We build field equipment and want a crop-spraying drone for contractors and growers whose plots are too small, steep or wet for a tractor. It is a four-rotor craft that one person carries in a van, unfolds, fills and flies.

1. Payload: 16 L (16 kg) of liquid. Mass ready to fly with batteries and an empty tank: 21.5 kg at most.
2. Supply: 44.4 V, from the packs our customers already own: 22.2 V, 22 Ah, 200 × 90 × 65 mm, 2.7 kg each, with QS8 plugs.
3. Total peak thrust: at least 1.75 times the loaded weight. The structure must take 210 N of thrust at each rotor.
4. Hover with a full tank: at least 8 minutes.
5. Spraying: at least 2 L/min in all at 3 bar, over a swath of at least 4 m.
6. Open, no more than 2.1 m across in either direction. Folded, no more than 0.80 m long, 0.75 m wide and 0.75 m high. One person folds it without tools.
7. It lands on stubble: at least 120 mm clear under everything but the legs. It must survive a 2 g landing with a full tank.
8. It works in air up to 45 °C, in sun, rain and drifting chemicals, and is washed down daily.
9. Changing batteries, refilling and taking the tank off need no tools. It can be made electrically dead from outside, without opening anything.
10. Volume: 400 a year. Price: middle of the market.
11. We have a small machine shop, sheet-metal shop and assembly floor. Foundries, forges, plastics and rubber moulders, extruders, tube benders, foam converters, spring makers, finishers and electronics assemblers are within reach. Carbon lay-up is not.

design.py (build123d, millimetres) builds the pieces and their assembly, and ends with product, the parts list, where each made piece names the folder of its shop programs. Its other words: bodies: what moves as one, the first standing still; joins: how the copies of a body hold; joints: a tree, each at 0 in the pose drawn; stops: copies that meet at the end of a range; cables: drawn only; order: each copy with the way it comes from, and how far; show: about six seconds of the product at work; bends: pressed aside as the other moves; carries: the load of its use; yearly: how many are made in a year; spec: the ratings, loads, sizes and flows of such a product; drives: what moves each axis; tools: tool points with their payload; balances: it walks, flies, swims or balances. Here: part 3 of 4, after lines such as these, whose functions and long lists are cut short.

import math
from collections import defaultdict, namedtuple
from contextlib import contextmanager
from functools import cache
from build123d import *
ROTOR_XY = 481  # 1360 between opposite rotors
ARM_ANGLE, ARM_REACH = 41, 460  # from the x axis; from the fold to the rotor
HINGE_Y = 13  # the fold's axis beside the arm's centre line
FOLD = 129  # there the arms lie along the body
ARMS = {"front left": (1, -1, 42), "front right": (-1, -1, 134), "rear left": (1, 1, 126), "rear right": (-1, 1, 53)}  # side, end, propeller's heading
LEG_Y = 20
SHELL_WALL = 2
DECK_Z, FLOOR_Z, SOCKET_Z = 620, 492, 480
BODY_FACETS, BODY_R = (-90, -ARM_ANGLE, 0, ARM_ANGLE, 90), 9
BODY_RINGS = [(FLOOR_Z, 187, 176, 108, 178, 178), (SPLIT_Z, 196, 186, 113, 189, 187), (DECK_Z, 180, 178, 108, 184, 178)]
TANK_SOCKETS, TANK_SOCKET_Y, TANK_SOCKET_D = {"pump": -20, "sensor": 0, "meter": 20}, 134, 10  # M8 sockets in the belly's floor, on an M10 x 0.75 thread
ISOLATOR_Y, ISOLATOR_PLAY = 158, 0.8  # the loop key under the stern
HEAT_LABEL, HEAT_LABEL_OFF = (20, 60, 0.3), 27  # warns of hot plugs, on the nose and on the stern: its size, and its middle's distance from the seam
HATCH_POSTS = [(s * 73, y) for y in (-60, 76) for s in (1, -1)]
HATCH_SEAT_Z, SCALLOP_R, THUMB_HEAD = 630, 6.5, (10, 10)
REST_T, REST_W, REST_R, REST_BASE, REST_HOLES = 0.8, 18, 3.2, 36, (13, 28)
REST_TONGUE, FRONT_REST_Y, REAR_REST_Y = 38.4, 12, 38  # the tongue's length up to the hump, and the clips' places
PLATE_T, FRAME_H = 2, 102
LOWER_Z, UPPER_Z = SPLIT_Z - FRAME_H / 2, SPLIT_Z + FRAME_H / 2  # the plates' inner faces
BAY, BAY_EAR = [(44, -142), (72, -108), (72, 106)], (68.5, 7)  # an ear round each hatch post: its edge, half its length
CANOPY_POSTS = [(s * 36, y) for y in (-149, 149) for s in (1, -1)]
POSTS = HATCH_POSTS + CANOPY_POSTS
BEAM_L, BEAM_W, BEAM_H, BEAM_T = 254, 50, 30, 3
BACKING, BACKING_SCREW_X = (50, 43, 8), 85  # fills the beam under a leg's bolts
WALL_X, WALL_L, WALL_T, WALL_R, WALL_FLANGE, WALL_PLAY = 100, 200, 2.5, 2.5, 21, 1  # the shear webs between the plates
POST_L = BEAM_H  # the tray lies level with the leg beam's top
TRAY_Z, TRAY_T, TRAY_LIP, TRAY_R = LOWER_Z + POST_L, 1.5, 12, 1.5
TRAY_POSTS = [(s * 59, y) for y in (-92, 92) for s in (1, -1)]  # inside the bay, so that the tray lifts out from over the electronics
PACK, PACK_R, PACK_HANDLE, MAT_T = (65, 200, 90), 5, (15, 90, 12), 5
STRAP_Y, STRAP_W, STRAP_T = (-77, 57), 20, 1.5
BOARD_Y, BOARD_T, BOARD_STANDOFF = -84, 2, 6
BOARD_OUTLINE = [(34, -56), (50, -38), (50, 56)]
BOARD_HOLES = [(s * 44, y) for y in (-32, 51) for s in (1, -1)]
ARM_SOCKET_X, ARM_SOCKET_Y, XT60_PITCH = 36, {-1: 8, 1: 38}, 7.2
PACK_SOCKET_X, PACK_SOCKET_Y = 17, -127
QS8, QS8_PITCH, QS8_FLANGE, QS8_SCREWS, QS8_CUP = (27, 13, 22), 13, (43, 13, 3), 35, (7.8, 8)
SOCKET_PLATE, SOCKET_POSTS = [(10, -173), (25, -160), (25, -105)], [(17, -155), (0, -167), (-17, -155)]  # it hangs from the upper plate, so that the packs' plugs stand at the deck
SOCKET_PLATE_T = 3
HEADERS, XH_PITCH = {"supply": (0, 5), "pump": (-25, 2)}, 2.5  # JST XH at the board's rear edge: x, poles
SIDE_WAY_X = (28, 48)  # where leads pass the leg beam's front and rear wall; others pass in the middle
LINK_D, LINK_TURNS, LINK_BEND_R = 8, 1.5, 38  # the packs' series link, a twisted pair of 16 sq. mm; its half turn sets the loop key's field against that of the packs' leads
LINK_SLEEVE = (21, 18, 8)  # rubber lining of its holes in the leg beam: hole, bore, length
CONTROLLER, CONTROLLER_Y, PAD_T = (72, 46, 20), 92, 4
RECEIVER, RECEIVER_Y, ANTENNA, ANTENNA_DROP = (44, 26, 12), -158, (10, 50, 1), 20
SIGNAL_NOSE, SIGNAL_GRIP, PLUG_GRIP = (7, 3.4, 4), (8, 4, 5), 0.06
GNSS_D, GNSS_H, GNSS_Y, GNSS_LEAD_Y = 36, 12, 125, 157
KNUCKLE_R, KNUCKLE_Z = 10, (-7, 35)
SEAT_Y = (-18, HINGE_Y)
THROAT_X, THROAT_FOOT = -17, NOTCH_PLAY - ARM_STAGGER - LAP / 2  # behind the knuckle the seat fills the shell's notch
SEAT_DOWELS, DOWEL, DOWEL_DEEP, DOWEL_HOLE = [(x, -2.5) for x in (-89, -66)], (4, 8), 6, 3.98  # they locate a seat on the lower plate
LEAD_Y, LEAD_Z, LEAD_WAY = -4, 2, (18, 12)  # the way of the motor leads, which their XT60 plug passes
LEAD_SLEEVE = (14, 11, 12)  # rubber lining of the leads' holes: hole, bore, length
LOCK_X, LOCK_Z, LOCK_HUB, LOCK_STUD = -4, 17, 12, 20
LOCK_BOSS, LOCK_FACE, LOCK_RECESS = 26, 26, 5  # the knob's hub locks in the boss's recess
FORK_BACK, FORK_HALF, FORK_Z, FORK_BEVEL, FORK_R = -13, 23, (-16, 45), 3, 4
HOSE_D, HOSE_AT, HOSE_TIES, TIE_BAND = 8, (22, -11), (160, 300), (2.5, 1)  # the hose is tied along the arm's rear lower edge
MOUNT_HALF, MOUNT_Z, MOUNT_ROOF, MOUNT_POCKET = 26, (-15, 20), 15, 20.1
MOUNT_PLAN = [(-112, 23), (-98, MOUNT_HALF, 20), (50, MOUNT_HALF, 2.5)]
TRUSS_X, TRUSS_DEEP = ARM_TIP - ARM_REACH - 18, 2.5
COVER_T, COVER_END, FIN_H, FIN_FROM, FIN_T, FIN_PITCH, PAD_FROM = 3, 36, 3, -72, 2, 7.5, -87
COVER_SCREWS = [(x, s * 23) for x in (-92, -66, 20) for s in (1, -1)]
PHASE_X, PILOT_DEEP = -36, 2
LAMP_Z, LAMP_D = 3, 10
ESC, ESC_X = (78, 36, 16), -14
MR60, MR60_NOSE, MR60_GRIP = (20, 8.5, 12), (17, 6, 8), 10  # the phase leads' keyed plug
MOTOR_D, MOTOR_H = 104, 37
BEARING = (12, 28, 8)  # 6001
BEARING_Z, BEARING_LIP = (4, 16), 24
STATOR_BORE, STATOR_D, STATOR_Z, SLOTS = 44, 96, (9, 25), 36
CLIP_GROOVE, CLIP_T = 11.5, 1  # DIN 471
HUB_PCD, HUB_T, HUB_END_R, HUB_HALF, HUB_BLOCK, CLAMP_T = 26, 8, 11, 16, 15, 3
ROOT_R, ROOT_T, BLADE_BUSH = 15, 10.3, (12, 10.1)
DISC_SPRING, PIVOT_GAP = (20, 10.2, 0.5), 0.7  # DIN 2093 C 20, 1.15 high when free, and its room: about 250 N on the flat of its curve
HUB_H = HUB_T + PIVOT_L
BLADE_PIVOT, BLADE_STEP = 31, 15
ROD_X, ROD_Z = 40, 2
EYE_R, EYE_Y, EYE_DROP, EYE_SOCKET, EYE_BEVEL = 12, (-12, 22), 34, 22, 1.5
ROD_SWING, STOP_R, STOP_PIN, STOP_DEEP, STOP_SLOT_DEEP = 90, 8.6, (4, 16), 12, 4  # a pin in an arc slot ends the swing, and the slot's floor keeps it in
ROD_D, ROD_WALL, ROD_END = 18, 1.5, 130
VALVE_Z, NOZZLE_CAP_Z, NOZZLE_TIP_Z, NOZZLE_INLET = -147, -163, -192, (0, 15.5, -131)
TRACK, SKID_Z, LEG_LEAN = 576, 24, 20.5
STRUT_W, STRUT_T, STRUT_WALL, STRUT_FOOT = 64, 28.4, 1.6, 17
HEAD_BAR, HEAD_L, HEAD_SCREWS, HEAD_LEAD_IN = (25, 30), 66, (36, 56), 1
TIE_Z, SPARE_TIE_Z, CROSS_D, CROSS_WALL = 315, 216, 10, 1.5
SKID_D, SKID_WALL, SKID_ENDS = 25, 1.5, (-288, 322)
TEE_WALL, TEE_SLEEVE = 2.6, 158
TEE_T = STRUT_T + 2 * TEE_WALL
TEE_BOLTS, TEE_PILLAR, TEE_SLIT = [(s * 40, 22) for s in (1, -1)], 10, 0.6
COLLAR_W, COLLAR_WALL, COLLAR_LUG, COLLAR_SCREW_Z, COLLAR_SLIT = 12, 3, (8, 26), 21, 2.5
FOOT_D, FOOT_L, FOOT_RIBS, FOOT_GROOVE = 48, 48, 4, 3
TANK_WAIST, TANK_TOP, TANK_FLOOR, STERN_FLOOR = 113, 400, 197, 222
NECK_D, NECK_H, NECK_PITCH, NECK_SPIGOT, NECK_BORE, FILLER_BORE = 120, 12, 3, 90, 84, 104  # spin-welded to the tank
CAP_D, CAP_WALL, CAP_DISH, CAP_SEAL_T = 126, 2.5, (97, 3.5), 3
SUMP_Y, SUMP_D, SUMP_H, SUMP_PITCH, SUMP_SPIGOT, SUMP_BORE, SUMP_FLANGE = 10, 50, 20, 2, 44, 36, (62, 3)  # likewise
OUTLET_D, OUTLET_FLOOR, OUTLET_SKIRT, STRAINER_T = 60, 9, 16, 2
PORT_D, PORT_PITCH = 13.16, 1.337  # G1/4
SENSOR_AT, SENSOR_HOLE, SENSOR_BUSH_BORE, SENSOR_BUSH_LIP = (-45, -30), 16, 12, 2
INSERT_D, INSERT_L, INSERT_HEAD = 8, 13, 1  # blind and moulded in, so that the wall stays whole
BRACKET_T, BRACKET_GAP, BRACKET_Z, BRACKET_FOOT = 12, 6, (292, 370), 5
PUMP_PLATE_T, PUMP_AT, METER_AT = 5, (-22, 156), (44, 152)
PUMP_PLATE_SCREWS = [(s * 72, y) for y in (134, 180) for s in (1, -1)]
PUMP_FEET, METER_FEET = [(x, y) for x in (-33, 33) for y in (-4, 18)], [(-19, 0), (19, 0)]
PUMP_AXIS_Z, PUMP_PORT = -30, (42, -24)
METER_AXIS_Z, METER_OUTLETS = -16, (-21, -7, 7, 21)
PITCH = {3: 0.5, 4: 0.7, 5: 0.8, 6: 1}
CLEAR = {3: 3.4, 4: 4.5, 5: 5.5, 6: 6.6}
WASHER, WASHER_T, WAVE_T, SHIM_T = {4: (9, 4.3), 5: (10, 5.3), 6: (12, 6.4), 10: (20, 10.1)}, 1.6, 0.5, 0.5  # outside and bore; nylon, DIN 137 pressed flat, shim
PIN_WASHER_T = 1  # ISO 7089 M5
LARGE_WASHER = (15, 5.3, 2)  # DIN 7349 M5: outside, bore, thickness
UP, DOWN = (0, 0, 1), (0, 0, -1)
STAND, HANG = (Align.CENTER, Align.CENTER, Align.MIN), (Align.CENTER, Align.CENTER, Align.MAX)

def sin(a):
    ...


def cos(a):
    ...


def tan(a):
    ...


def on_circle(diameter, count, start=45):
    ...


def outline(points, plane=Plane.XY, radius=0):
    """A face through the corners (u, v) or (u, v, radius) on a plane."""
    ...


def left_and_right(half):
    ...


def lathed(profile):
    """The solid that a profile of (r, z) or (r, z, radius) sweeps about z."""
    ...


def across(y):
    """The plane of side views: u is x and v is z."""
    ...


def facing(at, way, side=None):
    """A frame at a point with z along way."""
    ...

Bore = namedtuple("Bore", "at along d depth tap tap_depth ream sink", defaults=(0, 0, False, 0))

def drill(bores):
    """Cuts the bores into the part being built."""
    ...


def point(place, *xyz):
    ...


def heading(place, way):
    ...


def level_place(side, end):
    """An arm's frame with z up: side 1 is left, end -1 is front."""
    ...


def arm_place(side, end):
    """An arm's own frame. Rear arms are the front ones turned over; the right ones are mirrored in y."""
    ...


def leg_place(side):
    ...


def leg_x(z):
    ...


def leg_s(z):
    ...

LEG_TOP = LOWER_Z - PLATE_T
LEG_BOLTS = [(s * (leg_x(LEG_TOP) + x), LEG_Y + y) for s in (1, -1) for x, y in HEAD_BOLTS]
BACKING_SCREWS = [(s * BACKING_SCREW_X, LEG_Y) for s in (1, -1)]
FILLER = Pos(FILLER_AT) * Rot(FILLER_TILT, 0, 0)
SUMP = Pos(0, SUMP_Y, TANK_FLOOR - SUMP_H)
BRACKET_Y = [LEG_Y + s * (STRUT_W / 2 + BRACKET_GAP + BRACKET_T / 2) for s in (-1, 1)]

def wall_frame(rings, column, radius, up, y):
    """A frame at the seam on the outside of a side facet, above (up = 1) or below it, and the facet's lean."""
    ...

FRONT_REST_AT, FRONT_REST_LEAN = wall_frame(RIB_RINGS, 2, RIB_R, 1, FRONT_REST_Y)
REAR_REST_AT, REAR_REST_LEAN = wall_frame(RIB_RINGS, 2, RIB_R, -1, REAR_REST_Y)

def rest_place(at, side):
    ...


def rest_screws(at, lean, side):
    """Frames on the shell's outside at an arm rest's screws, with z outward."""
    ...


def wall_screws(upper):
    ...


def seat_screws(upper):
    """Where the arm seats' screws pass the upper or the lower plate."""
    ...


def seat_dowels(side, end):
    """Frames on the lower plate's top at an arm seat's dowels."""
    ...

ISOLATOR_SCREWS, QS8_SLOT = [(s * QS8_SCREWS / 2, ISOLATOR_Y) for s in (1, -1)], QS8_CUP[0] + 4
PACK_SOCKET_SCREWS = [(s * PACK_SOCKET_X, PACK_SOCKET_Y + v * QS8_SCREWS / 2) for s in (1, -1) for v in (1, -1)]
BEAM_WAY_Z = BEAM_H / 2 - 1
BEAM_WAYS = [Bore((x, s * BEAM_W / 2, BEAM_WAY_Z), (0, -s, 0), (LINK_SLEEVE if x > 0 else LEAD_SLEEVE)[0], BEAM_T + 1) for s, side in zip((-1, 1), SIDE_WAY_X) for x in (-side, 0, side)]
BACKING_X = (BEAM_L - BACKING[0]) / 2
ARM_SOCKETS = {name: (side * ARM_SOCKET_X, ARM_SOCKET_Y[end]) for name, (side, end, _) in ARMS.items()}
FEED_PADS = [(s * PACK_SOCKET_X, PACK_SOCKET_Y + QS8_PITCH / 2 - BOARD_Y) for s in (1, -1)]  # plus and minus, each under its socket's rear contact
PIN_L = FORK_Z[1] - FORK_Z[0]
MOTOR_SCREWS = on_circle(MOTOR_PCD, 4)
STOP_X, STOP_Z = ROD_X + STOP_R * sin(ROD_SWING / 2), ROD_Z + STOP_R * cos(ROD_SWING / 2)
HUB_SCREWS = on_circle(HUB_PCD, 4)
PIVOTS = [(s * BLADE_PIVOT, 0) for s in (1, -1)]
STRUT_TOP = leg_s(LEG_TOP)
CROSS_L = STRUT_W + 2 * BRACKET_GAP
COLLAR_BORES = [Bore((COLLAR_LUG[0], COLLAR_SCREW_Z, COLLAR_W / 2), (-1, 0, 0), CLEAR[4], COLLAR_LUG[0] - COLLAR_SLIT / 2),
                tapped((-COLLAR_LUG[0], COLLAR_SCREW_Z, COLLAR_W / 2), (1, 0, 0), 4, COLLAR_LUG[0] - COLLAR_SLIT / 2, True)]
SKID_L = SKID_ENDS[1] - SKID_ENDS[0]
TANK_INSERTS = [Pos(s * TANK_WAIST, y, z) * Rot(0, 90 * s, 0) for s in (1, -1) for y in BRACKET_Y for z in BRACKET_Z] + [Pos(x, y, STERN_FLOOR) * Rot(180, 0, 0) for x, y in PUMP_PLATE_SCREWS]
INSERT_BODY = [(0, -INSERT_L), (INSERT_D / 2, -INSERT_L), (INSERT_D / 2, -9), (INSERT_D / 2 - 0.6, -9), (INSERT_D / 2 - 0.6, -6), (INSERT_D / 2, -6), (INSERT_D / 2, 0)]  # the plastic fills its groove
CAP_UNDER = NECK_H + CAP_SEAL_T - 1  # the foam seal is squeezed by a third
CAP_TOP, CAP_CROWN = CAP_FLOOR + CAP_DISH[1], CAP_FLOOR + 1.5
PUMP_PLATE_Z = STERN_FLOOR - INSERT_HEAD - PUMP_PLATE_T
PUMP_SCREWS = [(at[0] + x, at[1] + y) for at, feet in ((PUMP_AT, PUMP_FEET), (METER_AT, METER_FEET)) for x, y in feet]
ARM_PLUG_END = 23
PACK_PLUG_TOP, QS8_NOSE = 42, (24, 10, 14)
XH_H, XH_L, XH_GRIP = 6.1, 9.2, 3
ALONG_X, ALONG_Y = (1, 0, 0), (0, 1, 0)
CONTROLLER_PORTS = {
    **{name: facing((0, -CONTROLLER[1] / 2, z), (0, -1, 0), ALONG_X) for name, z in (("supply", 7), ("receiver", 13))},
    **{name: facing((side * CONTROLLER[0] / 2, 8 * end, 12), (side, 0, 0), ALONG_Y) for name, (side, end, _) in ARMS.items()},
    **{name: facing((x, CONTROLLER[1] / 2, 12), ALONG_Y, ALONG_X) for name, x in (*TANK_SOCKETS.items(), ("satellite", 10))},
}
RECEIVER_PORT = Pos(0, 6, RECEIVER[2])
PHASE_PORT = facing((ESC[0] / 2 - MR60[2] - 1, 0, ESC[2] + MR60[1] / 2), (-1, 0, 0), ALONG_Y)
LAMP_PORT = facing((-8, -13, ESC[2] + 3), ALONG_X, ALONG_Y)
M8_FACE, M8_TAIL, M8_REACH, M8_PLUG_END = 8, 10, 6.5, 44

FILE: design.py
def make_skid_plug():
    r, core = SKID_D / 2, SKID_D / 2 - SKID_WALL - 0.6
    ribs = [p for z in (-14, -10, -6) for p in ((core, z), (core + 0.95, z + 2), (core + 0.95, z + 3), (core, z + 3))]
    with BuildPart() as plug:
        revolve(outline([(0, 3), (0, -2), (r - 4, -2), (r - 4, -14), *ribs, (core, 0), (r - 1, 0), (r - 1, 3, 2.5)], Plane.XZ), Axis.Z)
    return plug.part


def make_tank_insert():
    with BuildPart() as insert:
        revolve(outline(INSERT_BODY + [(5.5, 0), (5.5, INSERT_HEAD), (2.5, INSERT_HEAD), (2.5, 1.5 - INSERT_L), (0, 1.5 - INSERT_L)], Plane.XZ), Axis.Z)
    return insert.part


def make_strainer():
    """A mesh thimble, drawn with six windows, on a rubber flange that seals the outlet cap."""
    with BuildPart() as strainer:
        revolve(outline([(13, 0), (SUMP_D / 2 - 1.5, 0), (SUMP_D / 2 - 1.5, STRAINER_T), (SUMP_BORE / 2 + 0.2, STRAINER_T), (SUMP_BORE / 2 + 0.2, 5), (14, 6), (14, 26, 3), (0, 26), (0, 25), (13, 25, 2)], Plane.XZ), Axis.Z)
        with Locations((0, 0, 14)):
            with PolarLocations(13.5, 6):
                Box(4, 8, 14, mode=Mode.SUBTRACT)
    return strainer.part


ELBOW_Z, ELBOW_REACH = 17.5, 30


def make_outlet_elbow():
    with BuildPart() as elbow:
        with BuildSketch():
            RegularPolygon(8, 6, major_radius=False)
        extrude(amount=5.5)
        Cylinder(PORT_D / 2, 7, align=HANG)
        Cylinder(7.5, ELBOW_Z, align=STAND)
        with Locations(Location((-10, 0, ELBOW_Z), (0, 90, 0))):
            Cylinder(10.5, ELBOW_REACH + 10, align=STAND)
        drill([Bore((0, 0, -7), UP, 8.4, ELBOW_Z + 7), Bore((ELBOW_REACH, 0, ELBOW_Z), (-1, 0, 0), 12.2, ELBOW_REACH + 6)])
    return elbow.part


SENSOR_L = 10


def make_level_sensor():
    with BuildPart() as sensor:
        r = SENSOR_BUSH_BORE / 2 + 0.3
        revolve(outline([(0, -SENSOR_L), (10, -SENSOR_L, 2), (10, 0), (r, 0), (r, 11), (0, 16)], Plane.XZ), Axis.Z)
    return sensor.part


def make_pump_case():
    """Hangs under its foot plate: diaphragm head in front, eccentric's housing and stator behind."""
    with BuildPart() as case:
        with Locations((0, 7, 0)):
            Box(76, 34, 3, align=HANG)
            Box(30, 26, 12, align=HANG)
        extrude(outline(left_and_right([(27, PUMP_AXIS_Z - 27), (27, PUMP_AXIS_Z + 26)]), across(-10), 8), 30)
        with Locations(Location((0, -10, PUMP_AXIS_Z), (-90, 0, 0))):
            Cylinder(24, 32, align=STAND)
            Cylinder(20, 50, align=STAND)
        with Locations(Location((0, PUMP_PORT[1], PUMP_AXIS_Z), (0, 90, 0))):
            Cylinder(9, 2 * PUMP_PORT[0])
        drill([Bore((x, y, 0), DOWN, CLEAR[4], 3) for x, y in PUMP_FEET] + [Bore((0, 40, PUMP_AXIS_Z), (0, -1, 0), 8.1, 30)]
              + [Bore((s * PUMP_PORT[0], PUMP_PORT[1], PUMP_AXIS_Z), (-s, 0, 0), d, 16) for s, d in ((-1, 12.2), (1, 8.2))])
    return case.part


def make_pump_rotor():
    with BuildPart() as rotor:
        revolve(outline([(0, 10.5), (4, 10.5), (4, 40.5), (20.5, 40.5), (20.5, 24.5), (25, 24.5), (25, 46, 3), (0, 46)], Plane.XZ), Axis.Z)
    return rotor.part


METER_IN, METER_OUT = -30, 44


def make_flow_meter():
    """A turbine meter with one inlet in front and a push-in outlet for each nozzle behind."""
    with BuildPart() as meter:
        with BuildSketch():
            SlotOverall(48, 12)
        extrude(amount=-3)
        Cylinder(13, 26, align=HANG)
        with Locations(Location((0, 0, METER_AXIS_Z), (-90, 0, 0))):
            Cylinder(6, -2 * METER_IN)
        with Locations((0, 32, METER_AXIS_Z)):
            Box(56, 12, 14)
        with Locations(*(Location((x, 32, METER_AXIS_Z), (-90, 0, 0)) for x in METER_OUTLETS)):
            Cylinder(6, METER_OUT - 32, align=STAND)
        drill([Bore((x, y, 0), DOWN, CLEAR[4], 3) for x, y in METER_FEET] + [Bore((0, METER_IN, METER_AXIS_Z), (0, 1, 0), 8.2, 62), Bore((-24, 32, METER_AXIS_Z), (1, 0, 0), 6, 48)]
              + [Bore((x, METER_OUT, METER_AXIS_Z), (0, -1, 0), 8.2, 12) for x in METER_OUTLETS])
    return meter.part


def make_nozzle_body():
    """The anti-drip valve points to -y; the push-in elbow on the other side points up the rod."""
    with BuildPart() as body:
        revolve(outline([(0, -ROD_END), (ROD_D / 2 + 0.05, -ROD_END), (ROD_D / 2 + 0.05, 16 - ROD_END), (11, 16 - ROD_END), (11, -ROD_END - 4), (9, -ROD_END - 6), (9, NOZZLE_CAP_Z - 10), (0, NOZZLE_CAP_Z - 10)], Plane.XZ), Axis.Z)
        valve = lathed([(0, -NOZZLE_INLET[1]), (5, -NOZZLE_INLET[1]), (5, 0), (8, 0), (8, 12), (15, 12, 1), (15, 25, 2), (8, 25), (8, 38, 2), (0, 38)])
        add(Pos(0, 0, VALVE_Z) * Rot(90, 0, 0) * valve)
        drop = NOZZLE_INLET[2] - VALVE_Z
        with Locations(NOZZLE_INLET):
            Cylinder(6, drop + 6, align=HANG)
        drill([Bore(NOZZLE_INLET, DOWN, HOSE_D + 0.2, drop + 3), Bore((0, NOZZLE_INLET[1], VALVE_Z), (0, -1, 0), 4.4, NOZZLE_INLET[1] + 3), Bore((0, 0, VALVE_Z), DOWN, 4, 30)])
    return body.part


def make_nozzle_cap():
    """A winged bayonet cap with its 110 degree flat-fan tip."""
    top, tip = NOZZLE_CAP_Z, NOZZLE_TIP_Z
    with BuildPart() as cap:
        revolve(outline([(9, top), (14.5, top, 1), (14.5, top - 16), (8, top - 22), (6, tip, 2), (0.6, tip), (0.6, tip + 3), (2, tip + 5), (2, top - 10), (9, top - 10)], Plane.XZ), Axis.Z)
        for s in (1, -1):
            extrude(outline([(s * 11, top - 3), (s * 19, top - 5, 2), (s * 19, top - 20, 2), (s * 9, top - 18)], Plane.XZ), 2.5, both=True)
    return cap.part


# ================================================================ Where each copy goes, in the order of assembly
PLACES, BODIES, JOINS, JOINTS, STOPS, BENDS, DRIVES = defaultdict(list), defaultdict(list, frame=[]), [], [], [], [], []
ORDER = [[]]  # the steps so far, and those of each open group
FLIP = Rot(180, 0, 0)


def copy(piece, place, body="frame"):
    PLACES[piece].append(place)
    BODIES[body].append(name := f"{piece}-{len(PLACES[piece])}")
    return name


def step(names, way, travel):
    ORDER[-1].append({"put": names, "from": way, "travel": travel} if ORDER[-1] else {"put": names})
    return names


def fit(piece, *places, body="frame", come=UP, travel=40):
    """Adds copies of a piece and the steps that put them on; come is the way they come from, in the piece's frame."""
    names, ways = [copy(piece, place, body) for place in places], defaultdict(list)
    for name, place in zip(names, places):
        ways[heading(place, come)].append(name)
    for way, some in ways.items():
        step(some, way, travel)
    return names if len(names) > 1 else names[0]


def fit_sprung(piece, m, *places, **how):
    """Screws or nuts, each on a wave washer."""
    fit(f"Wave washer M{m}", *places, **how)
    fit(piece, *(place * Pos(0, 0, WAVE_T) for place in places), **how)


def fit_unit(parts, place, come=UP, travel=40):
    """The parts (piece, body) of one bought unit go in together."""
    return step([copy(piece, place, body) for piece, body in parts], heading(place, come), travel)


@contextmanager
def aside(name, way=UP, travel=100):
    """What is fitted inside is built on the bench and then put on as one."""
    ORDER.append([])
    yield
    steps = ORDER.pop()
    ORDER[-1].append({"group": name, "steps": steps})
    ORDER[-1].append({"put": ["@" + name], "from": way, "travel": travel})


def join(some, other, how):
    JOINS.extend([name, other, how] for name in ([some] if isinstance(some, str) else some))


def tie_on(band, round_these):
    ORDER[-1].append({"put": [band], "in_place": "tied"})
    join(round_these, band, "tie")


def hinge(name, on, place, axis=UP, **more):
    JOINTS.append({"name": name, "type": "hinge", "on": on, "moves": name, "at": point(place, 0, 0, 0), "axis": heading(place, axis), **more})


def above(spots, z, frame=Location()):
    return [frame * Pos(x, y, z) for x, y in spots]


def below(spots, z, frame=Location()):
    return [frame * Pos(x, y, z) * FLIP for x, y in spots]


def hand(side):
    return "Left" if side > 0 else "Right"


BOARD = Pos(0, BOARD_Y, LOWER_Z + BOARD_STANDOFF)
SOCKET_AT = {name: BOARD * Pos(x, y, BOARD_T) * Rot(0, 0, 180 * (x < 0)) for name, (x, y) in ARM_SOCKETS.items()}
MAT_Z = TRAY_Z + TRAY_T
PACK_Z = MAT_Z + MAT_T
CONTROLLER_AT, RECEIVER_AT = Pos(0, CONTROLLER_Y, LOWER_Z + PAD_T), Pos(0, RECEIVER_Y, LOWER_Z)
HEADER_AT = {name: BOARD * facing((x, BOARD_OUTLINE[-1][1], BOARD_T + XH_H / 2), ALONG_Y, (-1, 0, 0)) for name, (x, _) in HEADERS.items()}
SOCKET_PLATE_Z = UPPER_Z - POST_L - SOCKET_PLATE_T
PACK_SOCKET_AT = {s: Pos(s * PACK_SOCKET_X, PACK_SOCKET_Y, UPPER_Z - POST_L) * Rot(0, 0, 90 * s) for s in (1, -1)}  # a socket's +x contact is plus
ISOLATOR = Pos(0, ISOLATOR_Y, LEG_TOP) * FLIP
TANK_SOCKET_AT = {name: Pos(x, TANK_SOCKET_Y, FLOOR_Z + SHELL_WALL) * FLIP for name, x in TANK_SOCKETS.items()}
TANK_SOCKET_KINDS = {"pump": "Pump", "sensor": "Sensor", "meter": "Sensor"}  # three pins and four, so that 44 V cannot reach a sensor
PUMP, METER = Pos(*PUMP_AT, PUMP_PLATE_Z), Pos(*METER_AT, PUMP_PLATE_Z)
OUTLET = SUMP * Pos(0, 0, -0.85 * STRAINER_T)  # the strainer's flange is squeezed by 15%
ELBOW = OUTLET * Pos(0, 0, -OUTLET_FLOOR) * Rot(0, 180, 0)


def rotor_place(side, end):
    return level_place(side, end) * Pos(ARM_REACH, 0, 0)


def rod_place(side, end):
    """The nozzle rod's frame, on the mount's flank away from the fold; y points to the mount."""
    return rotor_place(side, end) * Pos(ROD_X, side * end * (MOUNT_HALF + SHIM_T + EYE_Y[1]), ROD_Z) * Rot(0, 0, 180 * (side * end > 0))


def antenna_place(end):
    """On the inside of the belly's nose (-1) or stern (1), with z inward."""
    at, lean = wall_frame(BODY_RINGS, 3 + 2 * end, BODY_R, -1, 0)
    return Rot(0, 0, 90 * end) * at * Rot(0, 90 - lean, 0) * Pos(-ANTENNA_DROP, 0, -SHELL_WALL) * FLIP


def heat_label_place(end):
    """On the outside of the canopy's nose (-1) or the belly's stern (1), with z outward."""
    at, lean = wall_frame(BODY_RINGS, 3 + 2 * end, BODY_R, -end, 0)
    return Rot(0, 0, 90 * end) * at * Rot(0, 90 - lean, 0) * Pos(-HEAT_LABEL_OFF, 0, 0)


def esc_place(side, end):
    return rotor_place(side, end) * Pos(ESC_X, 0, MOUNT_Z[0])


def plug_in(piece, socket, place, body="frame"):
    join(fit(piece, place, body=body, travel=9), socket, "press")


def fit_rests(piece, at, lean):
    for side in (1, -1):
        fit(piece, rest_place(at, side), come=(1, 0, 0))
        fit("Screw M3x8", *(p * Pos(0, 0, REST_T) for p in rest_screws(at, lean, side)))
        fit("Lock nut M3", *(p * Pos(0, 0, -SHELL_WALL) * FLIP for p in rest_screws(at, lean, side)), travel=10)

def fit_beam_and_walls():
    at = Pos(0, LEG_Y, LOWER_Z)
    with aside("leg beam", UP, 120):
        beam = fit("Leg beam", at)
        for piece, (hole, _, length) in (("Lead sleeve", LEAD_SLEEVE), ("Link sleeve", LINK_SLEEVE)):
            join(fit(piece, *(at * Pos(way.at) * Rot(-90 * way.along[1], 0, 0) * Pos(0, 0, (BEAM_T - length) / 2) for way in BEAM_WAYS if way.d == hole), come=DOWN, travel=15), beam, "press")
    fit("Backing plate", *(at * Rot(0, 0, turn) * Pos(BACKING_X, 0, BEAM_T) for turn in (0, 180)))
    fit("Screw M5x12", *below(BACKING_SCREWS, LEG_TOP))
    for side in (1, -1):
        with aside(f"{hand(side).lower()} wall", UP, 120):
            wall = fit(f"{hand(side)} side wall", Pos(side * WALL_X, 0, LOWER_Z) * Rot(0, 0, 90 - 90 * side))
            foot, top = ([spot for spot in wall_screws(upper) if spot[0] * side > 0] for upper in (False, True))
            join(fit("Clinch nut", *above(foot, LOWER_Z + WALL_T), *below(top, UPPER_Z - WALL_T), travel=10), wall, "press")
    fit("Screw M4x8", *below(wall_screws(False), LEG_TOP))


def fit_lower_frame():
    plate = fit("Lower plate", Pos(0, 0, LEG_TOP))
    for name, (side, end, _) in ARMS.items():
        at = arm_place(side, end)
        with aside(f"{name} seat"):
            seat = fit(f"{hand(side)} arm seat", at)
            join(fit("Hinge bush", at * Pos(0, side * HINGE_Y, KNUCKLE_Z[1]), at * Pos(0, side * HINGE_Y, KNUCKLE_Z[0]) * FLIP), seat, "press")
            join(fit("Fold bush", at * Pos(KNUCKLE_R - 0.3, side * LEAD_Y, LEAD_Z), come=ALONG_X), seat, "press")
            join(fit("Seat dowel", *(p * Pos(0, 0, DOWEL_DEEP - DOWEL[1]) for p in seat_dowels(side, end)), come=DOWN), seat, "press")
            seal = copy("Seat seal", at * Pos(THROAT_X, side * sum(SEAT_Y) / 2, (KNUCKLE_Z[1] + THROAT_FOOT) / 2))
            ORDER[-1].append({"put": [seal], "in_place": "wound"})
            join(seal, seat, "glue")
    fit("Screw M4x8", *below(seat_screws(False), LEG_TOP))
    fit_beam_and_walls()
    fit("Spacer", *above(POSTS, LOWER_Z))
    fit("Belly standoff", *below(POSTS, LEG_TOP))
    fit("Tray post", *above(TRAY_POSTS, LOWER_Z))
    fit("Screw M4x8", *below(TRAY_POSTS, LEG_TOP))
    fit("Board standoff", *above(BOARD_HOLES, -BOARD_STANDOFF, BOARD))
    fit("Lock nut M3", *below(BOARD_HOLES, -BOARD_STANDOFF - PLATE_T, BOARD))
    with aside("power board"):
        board = fit("Power board", BOARD)
        headers = {name: fit(f"{name.title()} header", at, come=ALONG_Y) for name, at in HEADER_AT.items()}
        join([*fit("Arm socket", *SOCKET_AT.values()), *headers.values(), fit("Current sensor", BOARD * Pos(*FEED_PADS[0], BOARD_T))], board, "solder")
    fit("Screw M3x6", *above(BOARD_HOLES, BOARD_T, BOARD))
    pad = fit("Damping pad", Pos(0, CONTROLLER_Y, LOWER_Z))
    controller, receiver = fit("Flight controller", CONTROLLER_AT), fit("Receiver", RECEIVER_AT)
    join([plate, controller], pad, "glue")
    join(receiver, plate, "glue")
    for name, at in HEADER_AT.items():
        plug_in(f"{name.title()} header plug", headers[name], at)
    plug_in("Signal plug", receiver, RECEIVER_AT * RECEIVER_PORT)
    for name in ("supply", "receiver"):
        plug_in("Signal plug", controller, CONTROLLER_AT * CONTROLLER_PORTS[name])
    fit("Pack socket", ISOLATOR)
    fit("Screw M3x10", *below(ISOLATOR_SCREWS, LEG_TOP - QS8_FLANGE[2]))
    fit("Lock nut M3", *above(ISOLATOR_SCREWS, LOWER_Z))
    with aside("belly", DOWN):
        belly = fit("Belly", Location())
        for name, at in TANK_SOCKET_AT.items():
            fit(f"{TANK_SOCKET_KINDS[name]} socket", at, come=DOWN)
        fit("Socket nut", *(at * Pos(0, 0, SHELL_WALL) for at in TANK_SOCKET_AT.values()))
        join([fit("Isolator seal", Pos(0, ISOLATOR_Y, (FLOOR_Z + SHELL_WALL + LEG_TOP) / 2)), *fit("Antenna", antenna_place(-1), antenna_place(1), travel=10)], belly, "glue")
        fit_rests("Rear arm rest", REAR_REST_AT, REAR_REST_LEAN)
        join(fit("Heat label", heat_label_place(1), travel=10), belly, "glue")
    fit("Screw M4x8", *below(POSTS, FLOOR_Z))
    for name in TANK_SOCKETS:
        plug_in("Signal plug", controller, CONTROLLER_AT * CONTROLLER_PORTS[name])


def fit_leg(side):
    at = leg_place(side)
    halves = [at, at * Rot(0, 0, 180)]
    ends = [Pos(side * TRACK / 2, y, SKID_Z) * Rot(turn, 0, 0) for y, turn in zip(SKID_ENDS, (90, -90))]
    with aside(f"{hand(side).lower()} leg", heading(at, DOWN)):
        strut = fit("Leg strut", at)
        join(fit("Leg head", at, travel=80), strut, "glue")
        fit("Screw M5x12", *(at * Pos(STRUT_T / 2, 0, STRUT_TOP - s) * Rot(0, 90, 0) for s in HEAD_SCREWS))
        join(fit("Cross sleeve", *(at * Pos(0, CROSS_L / 2, leg_s(z)) * Rot(90, 0, 0) for z in (TIE_Z, SPARE_TIE_Z)), travel=CROSS_L), strut, "glue")
        tees = [fit("Tee half", halves[0], come=(1, 0, 0))]
        skid = copy("Skid", ends[0] * FLIP * Rot(0, 0, -side * LEG_LEAN))
        step([skid], heading(halves[1], (1, 0, 0)), 40)
        tees.append(fit("Tee half", halves[1], come=(1, 0, 0)))
        join(tees, skid, "clamp")
        heads, nuts = ([p * Pos(TEE_T / 2, y, z) * Rot(0, 90, 0) for y, z in TEE_BOLTS] for p in halves)
        fit("Screw M4x40", *heads, travel=50)
        fit("Lock nut M4", *nuts)
        collars = [p * Pos(0, COLLAR_W - TEE_SLEEVE / 2, 0) * Rot(90, 0, 0) for p in halves]
        fit("Tee collar", *collars, travel=SKID_L / 2)
        fit("Screw M4x16", *(p * Pos(COLLAR_BORES[0].at) * Rot(0, 90, 0) for p in collars))
        for piece, place in zip(("Front foot", "Rear foot"), ends):
            join([fit(piece, place * Pos(0, 0, -FOOT_L), travel=60), fit("Skid plug", place)], skid, "press")


def fit_upper_frame():
    top = UPPER_Z + PLATE_T
    with aside("upper plate"):
        plate = fit("Upper plate", Pos(0, 0, UPPER_Z))
        join(fit("Lead sleeve", Pos(0, GNSS_LEAD_Y, top + 1) * FLIP, come=DOWN), plate, "press")
        middle = sum(y for _, y in HATCH_POSTS) / len(HATCH_POSTS)
        join(fit("Edge trim", *(Pos(s * BAY[-1][0], middle, UPPER_Z) * Rot(0, 0, 90 - 90 * s) for s in (1, -1)), come=(-1, 0, 0), travel=10), plate, "glue")
        with aside("socket plate", DOWN):
            fit("Socket plate", Pos(0, 0, SOCKET_PLATE_Z))
            fit("Pack socket", *PACK_SOCKET_AT.values(), come=(0, -1, 0))
            fit("Screw M3x10", *above(PACK_SOCKET_SCREWS, UPPER_Z - POST_L + QS8_FLANGE[2]))
            fit("Lock nut M3", *below(PACK_SOCKET_SCREWS, SOCKET_PLATE_Z))
            fit("Tray post", *above(SOCKET_POSTS, UPPER_Z - POST_L))
            fit("Screw M4x8", *below(SOCKET_POSTS, SOCKET_PLATE_Z))
        fit("Screw M4x8", *above(SOCKET_POSTS, top))
    fit("Screw M4x8", *above(wall_screws(True) + seat_screws(True), top))
    fit("Canopy standoff", *above(CANOPY_POSTS, top))
    fit("Hatch standoff", *above(HATCH_POSTS, top))
    join(fit("Satellite puck", Pos(0, GNSS_Y, top)), plate, "glue")
    plug = copy("Signal plug", CONTROLLER_AT * CONTROLLER_PORTS["satellite"])
    ORDER[-1].append({"put": [plug], "path": [(0, 9, 0), (0, 0, 30), (0, -50, 0), (0, 0, 120)]})  # through the bay
    join(plug, "Flight controller-1", "press")
    with aside("canopy"):
        canopy = fit("Canopy", Location())
        fit_rests("Front arm rest", FRONT_REST_AT, FRONT_REST_LEAN)
        join(fit("Hatch gasket", Pos(0, 0, DECK_Z)), canopy, "glue")
        join(fit("Heat label", heat_label_place(-1), travel=10), canopy, "glue")
    join(canopy, "Belly-1", "glue")
    fit("Screw M4x8", *above(CANOPY_POSTS, DECK_Z))
    tray = fit("Battery tray", Pos(0, 0, TRAY_Z), travel=120)
    fit("Screw M4x8", *above(TRAY_POSTS, MAT_Z), travel=120)
    join(fit("Battery mat", Pos(0, 0, MAT_Z), travel=120), tray, "glue")
    return tray


def fit_motor(name, at, spin):
    """at: the base's underside; spin: the same, turned as the propeller stands. Gives the stator and the magnet ring."""
    arm, rotor = f"{name} arm", f"{name} rotor"
    with aside(f"{name} motor"):
        base = fit("Motor base", at, body=arm)
        rings = [("Inner ring", rotor), ("Outer ring", arm)]
        upper = fit_unit(rings, at * Pos(0, 0, BEARING_Z[1]), DOWN)
        fit("Bearing sleeve", at * Pos(0, 0, BEARING_Z[0] + BEARING[2]), body=arm, come=DOWN)
        fit("Shaft sleeve", at * Pos(0, 0, BEARING_Z[0] + BEARING[2]), body=rotor, come=DOWN)
        lower = fit_unit(rings, at * Pos(0, 0, BEARING_Z[0]), DOWN)
        fit("Pilot sleeve", at * Pos(0, 0, BEARING_Z[0]) * FLIP, body=arm)
        join([upper[1], lower[1]], base, "glue")
        stack, _ = fit_unit([("Stator stack", arm), ("Winding", arm)], at)
        join(stack, base, "glue")
        with aside(f"{name} bell"):
            bell = fit("Motor bell", spin, body=rotor)
            shaft = fit("Motor shaft", spin, body=rotor, travel=50)
            magnets = fit("Magnet ring", spin, body=rotor, come=DOWN)
        join([bell, upper[0], lower[0]], shaft, "press")
        join(magnets, bell, "glue")
        join(fit("Circlip", spin * Pos(0, 0, BEARING_Z[0] - CLIP_T), body=rotor, come=DOWN, travel=10), shaft, "snap")
    return [stack, magnets]


def spin_place(side, end, bearing):
    return Pos(point(rotor_place(side, end), 0, 0, MOUNT_Z[1])) * Rot(0, 0, bearing)


def fit_arm(name, side, end, bearing):
    at, tip, rod_at = arm_place(side, end), rotor_place(side, end), rod_place(side, end)
    body, rod, lock = f"{name} arm", f"{name} rod", f"{name} lock"
    with aside(body, heading(at, (1, 0, 0)), 60):
        arm = fit(f"{hand(side)} arm", at, body=body)
        with aside(f"{name} drive"):
            mount = fit("Motor mount", tip, body=body)
            join(fit("Lead sleeve", tip * Pos(PHASE_X, 0, MOUNT_ROOF - 3), body=body), mount, "press")
            motor = fit_motor(name, tip * Pos(0, 0, MOUNT_Z[1]), spin_place(side, end, bearing))
            fit("Screw M4x12", *below(MOTOR_SCREWS, MOUNT_ROOF, tip), body=body)
            join(fit("Lamp", tip * Pos(MOUNT_PLAN[-1][0], 0, LAMP_Z) * Rot(0, 90, 0), body=body), mount, "glue")
        join(mount, arm, "glue")
        fit("Countersunk screw", tip * Pos(TRUSS_X, 0, MOUNT_Z[1]), body=body)
        with aside(f"{name} cover", DOWN):
            cover = fit("Mount cover", tip * Pos(0, 0, MOUNT_Z[0]), body=body)
            esc = fit("Speed controller", esc_place(side, end), body=body)
            join(esc, cover, "glue")
            plug_in("Phase plug", esc, esc_place(side, end) * PHASE_PORT, body)
            plug_in("Signal plug", esc, esc_place(side, end) * LAMP_PORT, body)
        fit("Screw M3x10", *below(COVER_SCREWS, MOUNT_Z[0] - COVER_T, tip), body=body)
        fit("Countersunk screw", *below([(TRUSS_X, 0)], MOUNT_Z[0] - COVER_T - FIN_H, tip), body=body)
        pin = fit("Stop pin", tip * Pos(STOP_X, side * end * (MOUNT_HALF - STOP_DEEP), STOP_Z) * Rot(-90 * side * end, 0, 0), body=body)
        join(pin, mount, "press")
        washer = fit("Rod shim", rod_at * Pos(0, EYE_Y[1] + SHIM_T, 0) * Rot(90, 0, 0), body=body)
        with aside(rod, heading(rod_at, (0, -1, 0))):
            eye = fit("Rod eye", rod_at, body=rod)
            drop = fit("Drop rod", rod_at * Pos(0, 0, -ROD_END), body=rod, come=DOWN)
            nozzle, _ = fit_unit([("Nozzle body", rod), ("Nozzle cap", rod)], rod_at, DOWN)
            join([eye, nozzle], drop, "glue")
        fit("Friction washer", rod_at * Pos(0, EYE_Y[0], 0) * Rot(90, 0, 0), body=body)
        for piece, x in zip(("Inner hose tie", "Outer hose tie"), HOSE_TIES):
            tie_on(copy(piece, level_place(side, end) * Pos(x, 0, 0) * Rot(0, 0, 90 - 90 * side), body), [arm])
        fit_sprung("Screw M6x50", 6, rod_at * Pos(0, EYE_Y[0] - WASHER_T, 0) * Rot(90, 0, 0), body=body, travel=55)
    pin_ends = [at * Pos(0, side * HINGE_Y, FORK_Z[0]) * FLIP, at * Pos(0, side * HINGE_Y, FORK_Z[1])]
    fit("Hinge pin", pin_ends[1] * Pos(0, 0, -PIN_L), body=body, travel=70)
    fit("Pin washer", *pin_ends, body=body)
    fit("Screw M5x12", *(p * Pos(0, 0, PIN_WASHER_T) for p in pin_ends), body=body)
    recess = at * Pos(LOCK_X, side * (LOCK_RECESS - LOCK_FACE), LOCK_Z) * Rot(90 * side, 0, 0)
    knob_at = recess * Pos(0, 0, WAVE_T)
    knob, _ = fit_unit([("Lock knob", lock), ("Lock wave washer", lock)], knob_at)
    join(fit("Arm plug", SOCKET_AT[name], come=ALONG_X, travel=10), f"Arm socket-{list(ARMS).index(name) + 1}", "press")
    plug_in("Signal plug", "Flight controller-1", CONTROLLER_AT * CONTROLLER_PORTS[name])
    BENDS.append([f"{'Front' if end < 0 else 'Rear'} arm rest-{1 + (side < 0)}", arm])
    front = name.replace("rear", "front")
    first = stowed(name) if end < 0 else {**stowed(front), f"{front} arm": FOLD, **stowed(name)}
    hinge(body, "frame", at * Pos(0, side * HINGE_Y, 0), (0, 0, side), range=[0, FOLD], after=first, holds_by=[knob, arm])
    hinge(lock, "frame", knob_at, type="screw", pitch=PITCH[6], range=[0, LOCK_STUD * 360], comes_out=True, holds_by=[knob, arm])
    hinge(rod, body, rod_at, (0, -side * end, 0), range=[0, ROD_SWING], holds_by=[washer, eye])
    hinge(f"{name} rotor", body, tip, (0, 0, side * end))
    STOPS.append({"joint": body, "at": 0, "between": [arm, f"{hand(side)} arm seat-{1 + (end > 0)}"]})
    STOPS.extend({"joint": rod, "at": at, "between": [eye, pin]} for at in (0, ROD_SWING))
    DRIVES.append({"joint": f"{name} rotor", "by": motor, "rated": 3.5, "peak": 7, "speed": 4880 * 6, "brake": False})


LOCK_OPEN, ROTOR_PARK = 10 * 360, {-1: -14, 1: 5}


def stowed(name, turns=0):
    """Before an arm folds: its lock is undone, a front arm's rod is swung up, and the blades are laid along the arm."""
    side, end, _ = ARMS[name]
    return {f"{name} lock": LOCK_OPEN, f"{name} rod": ROD_SWING * (end < 0), f"{name} rotor": 360 * turns + ROTOR_PARK[end], f"{name} blade 1": 90 * side * end, f"{name} blade 2": -90 * side * end}


def fit_propeller(name, side, end, bearing):
    rotor, at = f"{name} rotor", spin_place(side, end, bearing) * Pos(0, 0, MOTOR_H)
    fit("Propeller hub", at, body=rotor)
    for k in (1, 2):
        pivot = at * Rot(0, 0, 180 * k) * Pos(BLADE_PIVOT, 0, HUB_T)
        root = pivot * Pos(0, 0, PIVOT_GAP + SHIM_T + ROOT_T / 2)
        fit("Pivot sleeve", pivot, body=rotor)
        fit("Disc spring", pivot, body=rotor)
        washer = fit("Blade shim", pivot * Pos(0, 0, PIVOT_GAP), body=rotor)
        blade, _ = fit_unit([(piece, f"{name} blade {k}") for piece in ("CCW blade" if side * end > 0 else "CW blade", "Blade bush")], root)
        fit("Blade shim", root * Pos(0, 0, ROOT_T / 2), body=rotor)
        hinge(f"{name} blade {k}", rotor, root, range=[-90, 90], holds_by=[washer, blade])
    fit("Clamp plate", at * Pos(0, 0, HUB_H), body=rotor)
    fit("Screw M6x22", *above(PIVOTS, HUB_H + CLAMP_T, at), body=rotor)
    fit("Screw M4x30", *above(HUB_SCREWS, HUB_H + CLAMP_T, at), body=rotor)


TIE_L, SPARE_TIE_L = 125, 100


def fit_tank():
    with aside("tank", DOWN, 250):
        tank, *_ = step([copy("Tank", Location()), *(copy("Tank insert", at) for at in TANK_INSERTS)], UP, 0)  # it leaves the mould with its inserts shut in
        sump = fit("Sump neck", SUMP, come=DOWN)
        join([fit("Filler neck", FILLER), sump], tank, "weld")
        bush = fit("Sensor bush", Pos(*SENSOR_AT, TANK_FLOOR), come=DOWN)
        join(fit("Level sensor", Pos(*SENSOR_AT, TANK_FLOOR - SENSOR_BUSH_LIP), come=DOWN), bush, "press")
        join(fit("Strainer", OUTLET, come=DOWN), sump, "press")
        fit("Outlet cap", OUTLET, come=DOWN)
        fit("Outlet elbow", ELBOW)
        fit("Pump plate", Pos(0, 0, PUMP_PLATE_Z), come=DOWN)
        fit("Large washer", *below(PUMP_PLATE_SCREWS, PUMP_PLATE_Z))
        fit("Screw M5x16", *below(PUMP_PLATE_SCREWS, PUMP_PLATE_Z - LARGE_WASHER[2]))
        rotor_at = PUMP * Pos(0, 0, PUMP_AXIS_Z) * Rot(-90, 0, 0)
        pump = step([copy("Pump case", PUMP), copy("Pump rotor", rotor_at, "pump")], DOWN, 40)
        fit("Flow meter", METER, come=DOWN)
        fit_sprung("Screw M4x8", 4, *below(PUMP_SCREWS, PUMP_PLATE_Z - 3), travel=10)
        fit("Tank bracket", *(Pos(0, y, 0) * Rot(0, 0, turn) for turn in (0, 180) for y in BRACKET_Y), come=(1, 0, 0))
        fit("Screw M5x16", *(p * Pos(0, 0, INSERT_HEAD + BRACKET_FOOT) for p in TANK_INSERTS[:8]))
    hinge("pump", "frame", rotor_at)
    DRIVES.append({"joint": "pump", "by": pump, "rated": 0.11, "peak": 0.25, "speed": 3000 * 6, "brake": False})
    for side in (1, -1):
        ends = lambda z, out: [Pos(side * leg_x(z), LEG_Y + s * out, z) * Rot(-90 * s, 0, 0) for s in (1, -1)]
        fit("Tie rod", ends(TIE_Z, TIE_L / 2)[0], travel=TIE_L + 5)
        fit_sprung("Hand nut", 6, *ends(TIE_Z, CROSS_L / 2 + BRACKET_T))
        fit("Spare tie rod", ends(SPARE_TIE_Z, SPARE_TIE_L / 2)[0], travel=SPARE_TIE_L + 5)
        fit_sprung("Hand nut", 6, *ends(SPARE_TIE_Z, CROSS_L / 2))
    for name, at in TANK_SOCKET_AT.items():
        fit(f"{TANK_SOCKET_KINDS[name]} plug", at, travel=10)
    with aside("filler cap", heading(FILLER, UP), 30):
        cap = fit("Filler cap", FILLER, body="filler cap")
        join(fit("Cap seal", FILLER * Pos(0, 0, CAP_UNDER - CAP_SEAL_T), body="filler cap", come=DOWN), cap, "press")
        join(fit("Vent valve", FILLER * Pos(0, 0, CAP_CROWN), body="filler cap"), cap, "press")
    hinge("filler cap", "frame", FILLER, type="screw", pitch=NECK_PITCH, range=[0, 4 * 360], comes_out=True)


def fit_battery(tray):
    packs = [fit("Battery pack", Pos(s * PACK[0] / 2, 0, PACK_Z), travel=120) for s in (1, -1)]
    for y in STRAP_Y:
        tie_on(copy("Battery strap", Pos(0, y, TRAY_Z)), packs + [tray])
    for k, place in enumerate(PACK_SOCKET_AT.values()):
        join(fit("Pack plug", place), f"Pack socket-{k + 2}", "press")
    with aside("hatch"):
        hatch = fit("Hatch", Location())
        join([fit(f"{hand(side)} vent mesh", Rot(0, 0, 90 - 90 * side), come=DOWN) for side in (1, -1)], hatch, "glue")
    fit("Hatch screw", *above(HATCH_POSTS, HATCH_SEAT_Z))


fit_lower_frame()
for leg in (1, -1):
    fit_leg(leg)
fit("Screw M5x20", *above(LEG_BOLTS, LOWER_Z + BEAM_T + BACKING[2]), travel=120)
for arm_name, arm_data in ARMS.items():
    fit_arm(arm_name, *arm_data)
battery_tray = fit_upper_frame()
fit_tank()
fit_battery(battery_tray)
for arm_name, arm_data in ARMS.items():
    fit_propeller(arm_name, *arm_data)
join(fit("Isolator key", ISOLATOR, travel=20), "Pack socket-1", "press")


# ================================================================ Leads and hoses
# 44.4 V: two 6S 22 Ah packs, each on a QS8 socket at the deck. The link that puts them in series runs through the isolator, an anti-spark loop key under the stern,
#     which is pulled by its loop without opening anything. The link is 16 sq. mm; the packs' leads, the board's feeds and the key's loop are 8 AWG; 117 A in hover.
#     A Hall sensor round the plus lead reports the current, and by it the flight controller holds the sum to 280 A.
#     The link's two silicone leads run twisted together through the left side of the leg beam, so that their fields cancel at the compass; the pump's and the stern antenna's leads take the right side.
#     Each speed controller (120 A) has its own 12 AWG pair with an XT60 plug, and a signal lead; they are drawn through the arm and the seat to their sockets. 29 A in hover, 81 A for seconds.
#     Its motor's three phase leads, from which it senses the position, come to an MR60 socket on its top, and its 5 V output lights the lamp.
#     The propulsion has no fuse yet; the link needs one that carries 280 A and opens only on a short. The pump (0.8 A) has a 2 A fuse and a three-pin M8 socket in the belly.
# 12 V 0.5 A and 5 V 0.5 A: two regulators behind a 1 A fuse on the power board; one five-core lead takes them and the measured voltage and current to the flight controller.
#     From its sockets a signal lead goes to each speed controller and to the pump, and a lead with 5 V to the receiver, the satellite puck and the four-pin M8 sockets of flow meter and level sensor.
#     The receiver's two dipoles are stuck inside the plastic nose and stern, outside the metal frame.
# Stopping: the transmitter's disarm command cuts all four throttle signals and the pump's; on loss of its signal the craft flies home. The isolator makes it dead.
# Liquid: tank, strainer, 12 mm hose, pump, flow meter, and an 8 mm hose to each nozzle.
CABLES = []
RED, BLACK_LEAD, SIGNAL, HOSE = "red rubber", "black rubber", "grey rubber", "#d8d8d8 rubber"


def on(body, *spots, frame=Location()):
    return [(body, Vector(point(frame, *spot))) for spot in spots]


def lay(d, finish, stops, bend=3.5):
    """A cable through the corners (body, point), each rounded to bend x d where its legs leave room."""
    legs = [b - a for (_, a), (_, b) in zip(stops, stops[1:])]
    room = [leg.length * (0.98 if k in (0, len(legs) - 1) else 0.49) for k, leg in enumerate(legs)]
    way = [(*stops[0], legs[0])]
    for k, (body, corner) in enumerate(stops[1:-1]):
        come, go = legs[k].normalized(), legs[k + 1].normalized()
        half = come.get_angle(go) / 2
        reach = min(bend * d * tan(half), *room[k:k + 2])
        middle = [(body, corner + (go - come).normalized() * reach * tan(half / 2), come + go)] if half > 22 else []
        way += [(body, corner - come * reach, come), *middle, (body, corner + go * reach, go)] if half > 1.5 else [(body, corner, come + go)]
    way.append((*stops[-1], legs[-1]))
    CABLES.append({"d": d, "finish": finish, "through": [[body, tuple(at), tuple(along.normalized())] for body, at, along in way]})


def twisted(middle, pole):
    """Points on one lead of a pair that is twisted about a line through these corners."""
    line, twist, every = Wire(FilletPolyline(*middle, radius=LINK_BEND_R).edges()), round(360 * LINK_TURNS), 45
    frame = lambda share: facing(line @ share, line % share, (line % share).cross(Vector(UP)))
    return [point(frame(turn / twist) * Rot(0, 0, turn), pole * LINK_D / 2 / cos(every / 2), 0, 0) for turn in range(0, twist + 1, every)]


BOARD_TOP, WAY_Z = LOWER_Z + BOARD_STANDOFF + BOARD_T, LOWER_Z + BEAM_WAY_Z
CHANNEL_X, OVER_BEAM, BEHIND_TANK = 88, TRAY_Z + 12, 264


def controller_plug(name, further=0):
    return point(CONTROLLER_AT * CONTROLLER_PORTS[name], 0, 0, SIGNAL_GRIP[2] + further)


def through_beam(side, dx=0, dz=0, inside=10):
    """The corners of a lead that passes the leg beam by its left or right pair of holes."""
    (front, rear), z = (side * (x + dx) for x in SIDE_WAY_X), WAY_Z + dz
    return [(front, LEG_Y - BEAM_W / 2 + inside, z), (rear, LEG_Y + BEAM_W / 2 - inside, z), (rear, LEG_Y + BEAM_W / 2 + 14, z)]


def lay_arm_leads(name, side, end):
    body, at, tip, esc = f"{name} arm", arm_place(side, end), rotor_place(side, end), esc_place(side, end)
    socket_y, bore_z = BOARD_Y + ARM_SOCKET_Y[end], point(at, 0, 0, LEAD_Z)[2]
    for d, finish, k, aside_by in ((4, RED, side * end, 0), (4, BLACK_LEAD, -side * end, 0), (2.5, SIGNAL, 0, 3.4)):
        x, lift = side * (CHANNEL_X + 2 * aside_by), 2.1 * k
        if k:
            y = socket_y - end * k * XT60_PITCH / 2
            start = [(side * (ARM_SOCKET_X + ARM_PLUG_END), y, BOARD_TOP + 4), (x, y, BOARD_TOP + 4)]
            start += [(x, y, bore_z + lift)] if end < 0 else [(x, y, OVER_BEAM + lift), (x, 60, OVER_BEAM + lift), (x, 100, bore_z + lift)]
        else:
            _, y, z = plug = controller_plug(name)
            start = [plug, (x, y, z), (x, y, bore_z) if end < 0 else (x, y + 18, bore_z)]
        y, z = LEAD_Y + aside_by, LEAD_Z - end * lift
        turn = (abs(x) - ROTOR_XY - y * sin(ARM_ANGLE)) / cos(ARM_ANGLE) + ARM_REACH  # where the side channel meets the seat's way
        spread = (6 * k or 10.5) * side
        slack = [(100 + 28 * n, spread, (9.5 + 1.55 * d) * way) for n, way in enumerate((1, -1, 1, -1, 1, -1, 1, -1, 0.6))]  # loose waves in the arm: folding wraps 36 mm of them round the knuckle
        lay(d, finish, on("frame", *start) + on("frame", (turn, side * y, z), frame=at) + on(body, (60, side * y, z), *slack, frame=at)
            + on(body, (ESC_X - ESC[0] / 2 - 55, -end * spread, -4), (ESC_X - ESC[0] / 2, -end * spread, -4), frame=tip))
    for n, (x, y) in zip((0, -1, 1), on_circle(5, 3, 180)):  # long enough to plug in while the cover hangs below the mount
        z, plug = MOUNT_Z[0] + ESC[2] + MR60[1] / 2, point(esc * PHASE_PORT, 0, 0, MR60_GRIP)
        down = [(PHASE_X - 1 + x, y, MOUNT_Z[1] + STATOR_Z[0] - 3), (PHASE_X - 1 + x, y, z), (point(tip.inverse(), *plug)[0] - 10, 5 * n, z)]
        lay(3, BLACK_LEAD, on(body, *down, frame=tip) + on(body, (-5 * n, 0, MR60_GRIP), frame=esc * PHASE_PORT))
    over = [(MOUNT_PLAN[-1][0] - 12, 0, LAMP_Z), (31, 0, LAMP_Z), (27, 0, 12), (6, 0, 12)]
    lay(1.6, SIGNAL, on(body, *over, frame=tip) + on(body, (0, 0, SIGNAL_GRIP[2] + 8), (0, 0, SIGNAL_GRIP[2]), frame=esc * LAMP_PORT))


def lay_nozzle_hose(name, side, end, outlet):
    body, level = f"{name} arm", level_place(side, end)
    x, y, z = point(METER, outlet, METER_OUT, METER_AXIS_Z)
    out = 244 + 9 * (end > 0)
    climb = [(104, out, 262), (150, 212, 318), (146, 252, 385), (140, 216, 446), (156, 150, 476), (146, 118, 560), (141, 76, 560), (141, REAR_REST_Y, 556.5), (141, FRONT_REST_Y, 553.5), (140, -110, 552)] if end < 0 else \
        [(84, out, 300), (96, 226, 392), (116, 130, 420), (150, 96, 470), (186, 166, 486)]
    frame = [(x, y, z), (x, out, z)] + [(-30, out, z + 4 * end + 8)] * (side < 0) + [(side * u, v, w) for u, v, w in climb]
    edge, low = side * HOSE_AT[0], HOSE_AT[1]
    arm = [(30, side * 36, -20)] if end < 0 else [(80, -side * 6, -56)]
    arm += [(HOSE_TIES[0] - 28, edge, low), (HOSE_TIES[1] + 14, edge, low), (346, edge, -29), (436, edge, -29)]
    lay(HOSE_D, HOSE, on("frame", *frame) + on(body, *arm, frame=level) + on(f"{name} rod", (*NOZZLE_INLET[:2], -66), NOZZLE_INLET, frame=rod_place(side, end)), bend=9)

def lay_battery_leads():
    cup = lambda at, pole, further=0: point(at, pole * QS8_PITCH / 2, 0, -QS8_CUP[1] - further)
    top, over, under_tray = PACK_Z + PACK[2], PACK_Z + PACK[2] + 6, TRAY_Z - LINK_D / 2 - 1.5
    front = [(SIDE_WAY_X[0] - 2, y, under_tray - STRAP_T) for y in (-72, -68)]
    in_beam = [(SIDE_WAY_X[0], LEG_Y - 12, WAY_Z - 1), (SIDE_WAY_X[1] + 3, LEG_Y + 15, WAY_Z - 4)]
    rear = [(SIDE_WAY_X[1] - 1, y, under_tray) for y in (80, 87)]
    for side, at in PACK_SOCKET_AT.items():
        for pole, finish in ((1, RED), (-1, BLACK_LEAD)):
            plug, lane = point(at, pole * QS8_PITCH / 2, 0, PACK_PLUG_TOP), side * 13 - 5.5 * pole
            lay(6, finish, on("frame", (lane, 40, top), (lane, 15, over), (lane, -80, over), (*plug[:2], over + 1), plug))
        feed, link, far = cup(at, side), cup(at, -side), cup(ISOLATOR, -side)
        lay(6, RED if side > 0 else BLACK_LEAD, on("frame", feed, (*feed[:2], BOARD_TOP)))
        pair = twisted(front + in_beam + rear, side)
        ahead, behind = (pair[0][0], -111 - 6 * side, pair[0][2]), (pair[-1][0], 118 - 2 * side, TRAY_Z - 3)
        lay(LINK_D, BLACK_LEAD, on("frame", link, cup(at, -side, 19), ahead, *pair, behind, cup(ISOLATOR, -side, 28), far))
    half = [(QS8_PITCH / 2, 0, PACK_PLUG_TOP), (QS8_PITCH / 2, 0, PACK_PLUG_TOP + 5), (22, 0, PACK_PLUG_TOP + 22), (14, 0, PACK_PLUG_TOP + 48)]
    lay(6, RED, on("frame", *left_and_right(half), frame=ISOLATOR))


def lay_body_leads():
    header_plug = lambda name: point(HEADER_AT[name], 0, 0, XH_GRIP)
    lay(4, BLACK_LEAD, on("frame", header_plug("supply"), controller_plug("supply")))
    radio, signal = point(RECEIVER_AT * RECEIVER_PORT, 0, 0, SIGNAL_GRIP[2]), controller_plug("receiver")
    lay(2.5, SIGNAL, on("frame", radio, (*radio[:2], TRAY_Z - 4), (0, -60, TRAY_Z - 4), (0, -25, signal[2]), signal))
    nose, stern = (point(antenna_place(end), 0, 0, ANTENNA[2]) for end in (-1, 1))
    z = LOWER_Z + RECEIVER[2] / 2
    lay(1.2, BLACK_LEAD, on("frame", (0, RECEIVER_Y - RECEIVER[1] / 2, z), (0, nose[1] + 10, z), (0, nose[1] + 8, nose[2]), nose))
    x = -SIDE_WAY_X[0] - 2.2
    lay(1.2, BLACK_LEAD, on("frame", (-RECEIVER[0] / 2, RECEIVER_Y, z), (-27, RECEIVER_Y, z), (-27, -146, 526), (x, -100, 526), (x, -26, WAY_Z), *through_beam(-1, 2.2), (-50, 80, 512), (-50, 126, 519), (0, stern[1] - 12, stern[2]), stern))
    y, z, plug = GNSS_LEAD_Y, UPPER_Z + PLATE_T + GNSS_H / 2, controller_plug("satellite")
    lay(2.5, SIGNAL, on("frame", (0, GNSS_Y + GNSS_D / 2, z), (0, y, z), (0, y, UPPER_Z - 20), (plug[0], plug[1] + 12, UPPER_Z - 56), controller_plug("satellite", 12), plug))
    tails = {name: point(at, 0, 0, -M8_TAIL) for name, at in TANK_SOCKET_AT.items()}
    for name, (x, y, z) in tails.items():
        lay(2.5, SIGNAL, on("frame", (x, y, z), (x, y, controller_plug(name)[2]), controller_plug(name)))
    (x, y, z), lane = tails["pump"], 3.2 - SIDE_WAY_X[1]
    lay(3, BLACK_LEAD, on("frame", header_plug("pump"), *through_beam(-1, -3.2), (lane, 80, z + 10), (lane, y, z + 10), (x - 1, y, z + 10), (x - 1, y, z)))
    pump, meter = point(PUMP, -24, 9, PUMP_AXIS_Z), point(METER, 0, 0, -26)
    for name, d, lane, finish_at in (  # these three are moulded onto their units
            ("pump", 5, -40, [(-74, BEHIND_TANK, pump[2] + 30), (-74, 214, pump[2]), (-74, *pump[1:]), pump]),
            ("meter", 3, 32, [(32, BEHIND_TANK, 168), (*meter[:2], 168), meter]),
            ("sensor", 3, -32, [(-32, BEHIND_TANK, 152), (SENSOR_AT[0], 100, 152), (SENSOR_AT[0], 50, 166), (*SENSOR_AT, 166), (*SENSOR_AT, TANK_FLOOR - SENSOR_BUSH_LIP - SENSOR_L)])):
        plug = [point(TANK_SOCKET_AT[name], 0, 0, M8_PLUG_END + further) for further in (0, 18)]
        lay(d, BLACK_LEAD, on("frame", *plug, (lane, 156, 410), (lane, 224, 396), (lane, BEHIND_TANK, 310), *finish_at))
    elbow, inlet, outlet = point(ELBOW, ELBOW_REACH, 0, ELBOW_Z), *(point(PUMP, s * PUMP_PORT[0], PUMP_PORT[1], PUMP_AXIS_Z) for s in (-1, 1))
    lay(12, HOSE, on("frame", elbow, (-110, *elbow[1:]), (-110, *inlet[1:]), inlet))
    meter_in = point(METER, 0, METER_IN, METER_AXIS_Z)
    lay(HOSE_D, HOSE, on("frame", outlet, (102, *outlet[1:]), (102, 74, outlet[2] - 4), (meter_in[0], 74, meter_in[2] - 8), meter_in))


for (arm_name, arm_data), meter_outlet in zip(ARMS.items(), (METER_OUTLETS[k] for k in (3, 0, 2, 1))):
    lay_arm_leads(arm_name, *arm_data[:2])
    lay_nozzle_hose(arm_name, *arm_data[:2], meter_outlet)
lay_battery_leads()
lay_body_leads()


def placed(piece, shape):
    return [place * shape for place in PLACES[piece]]
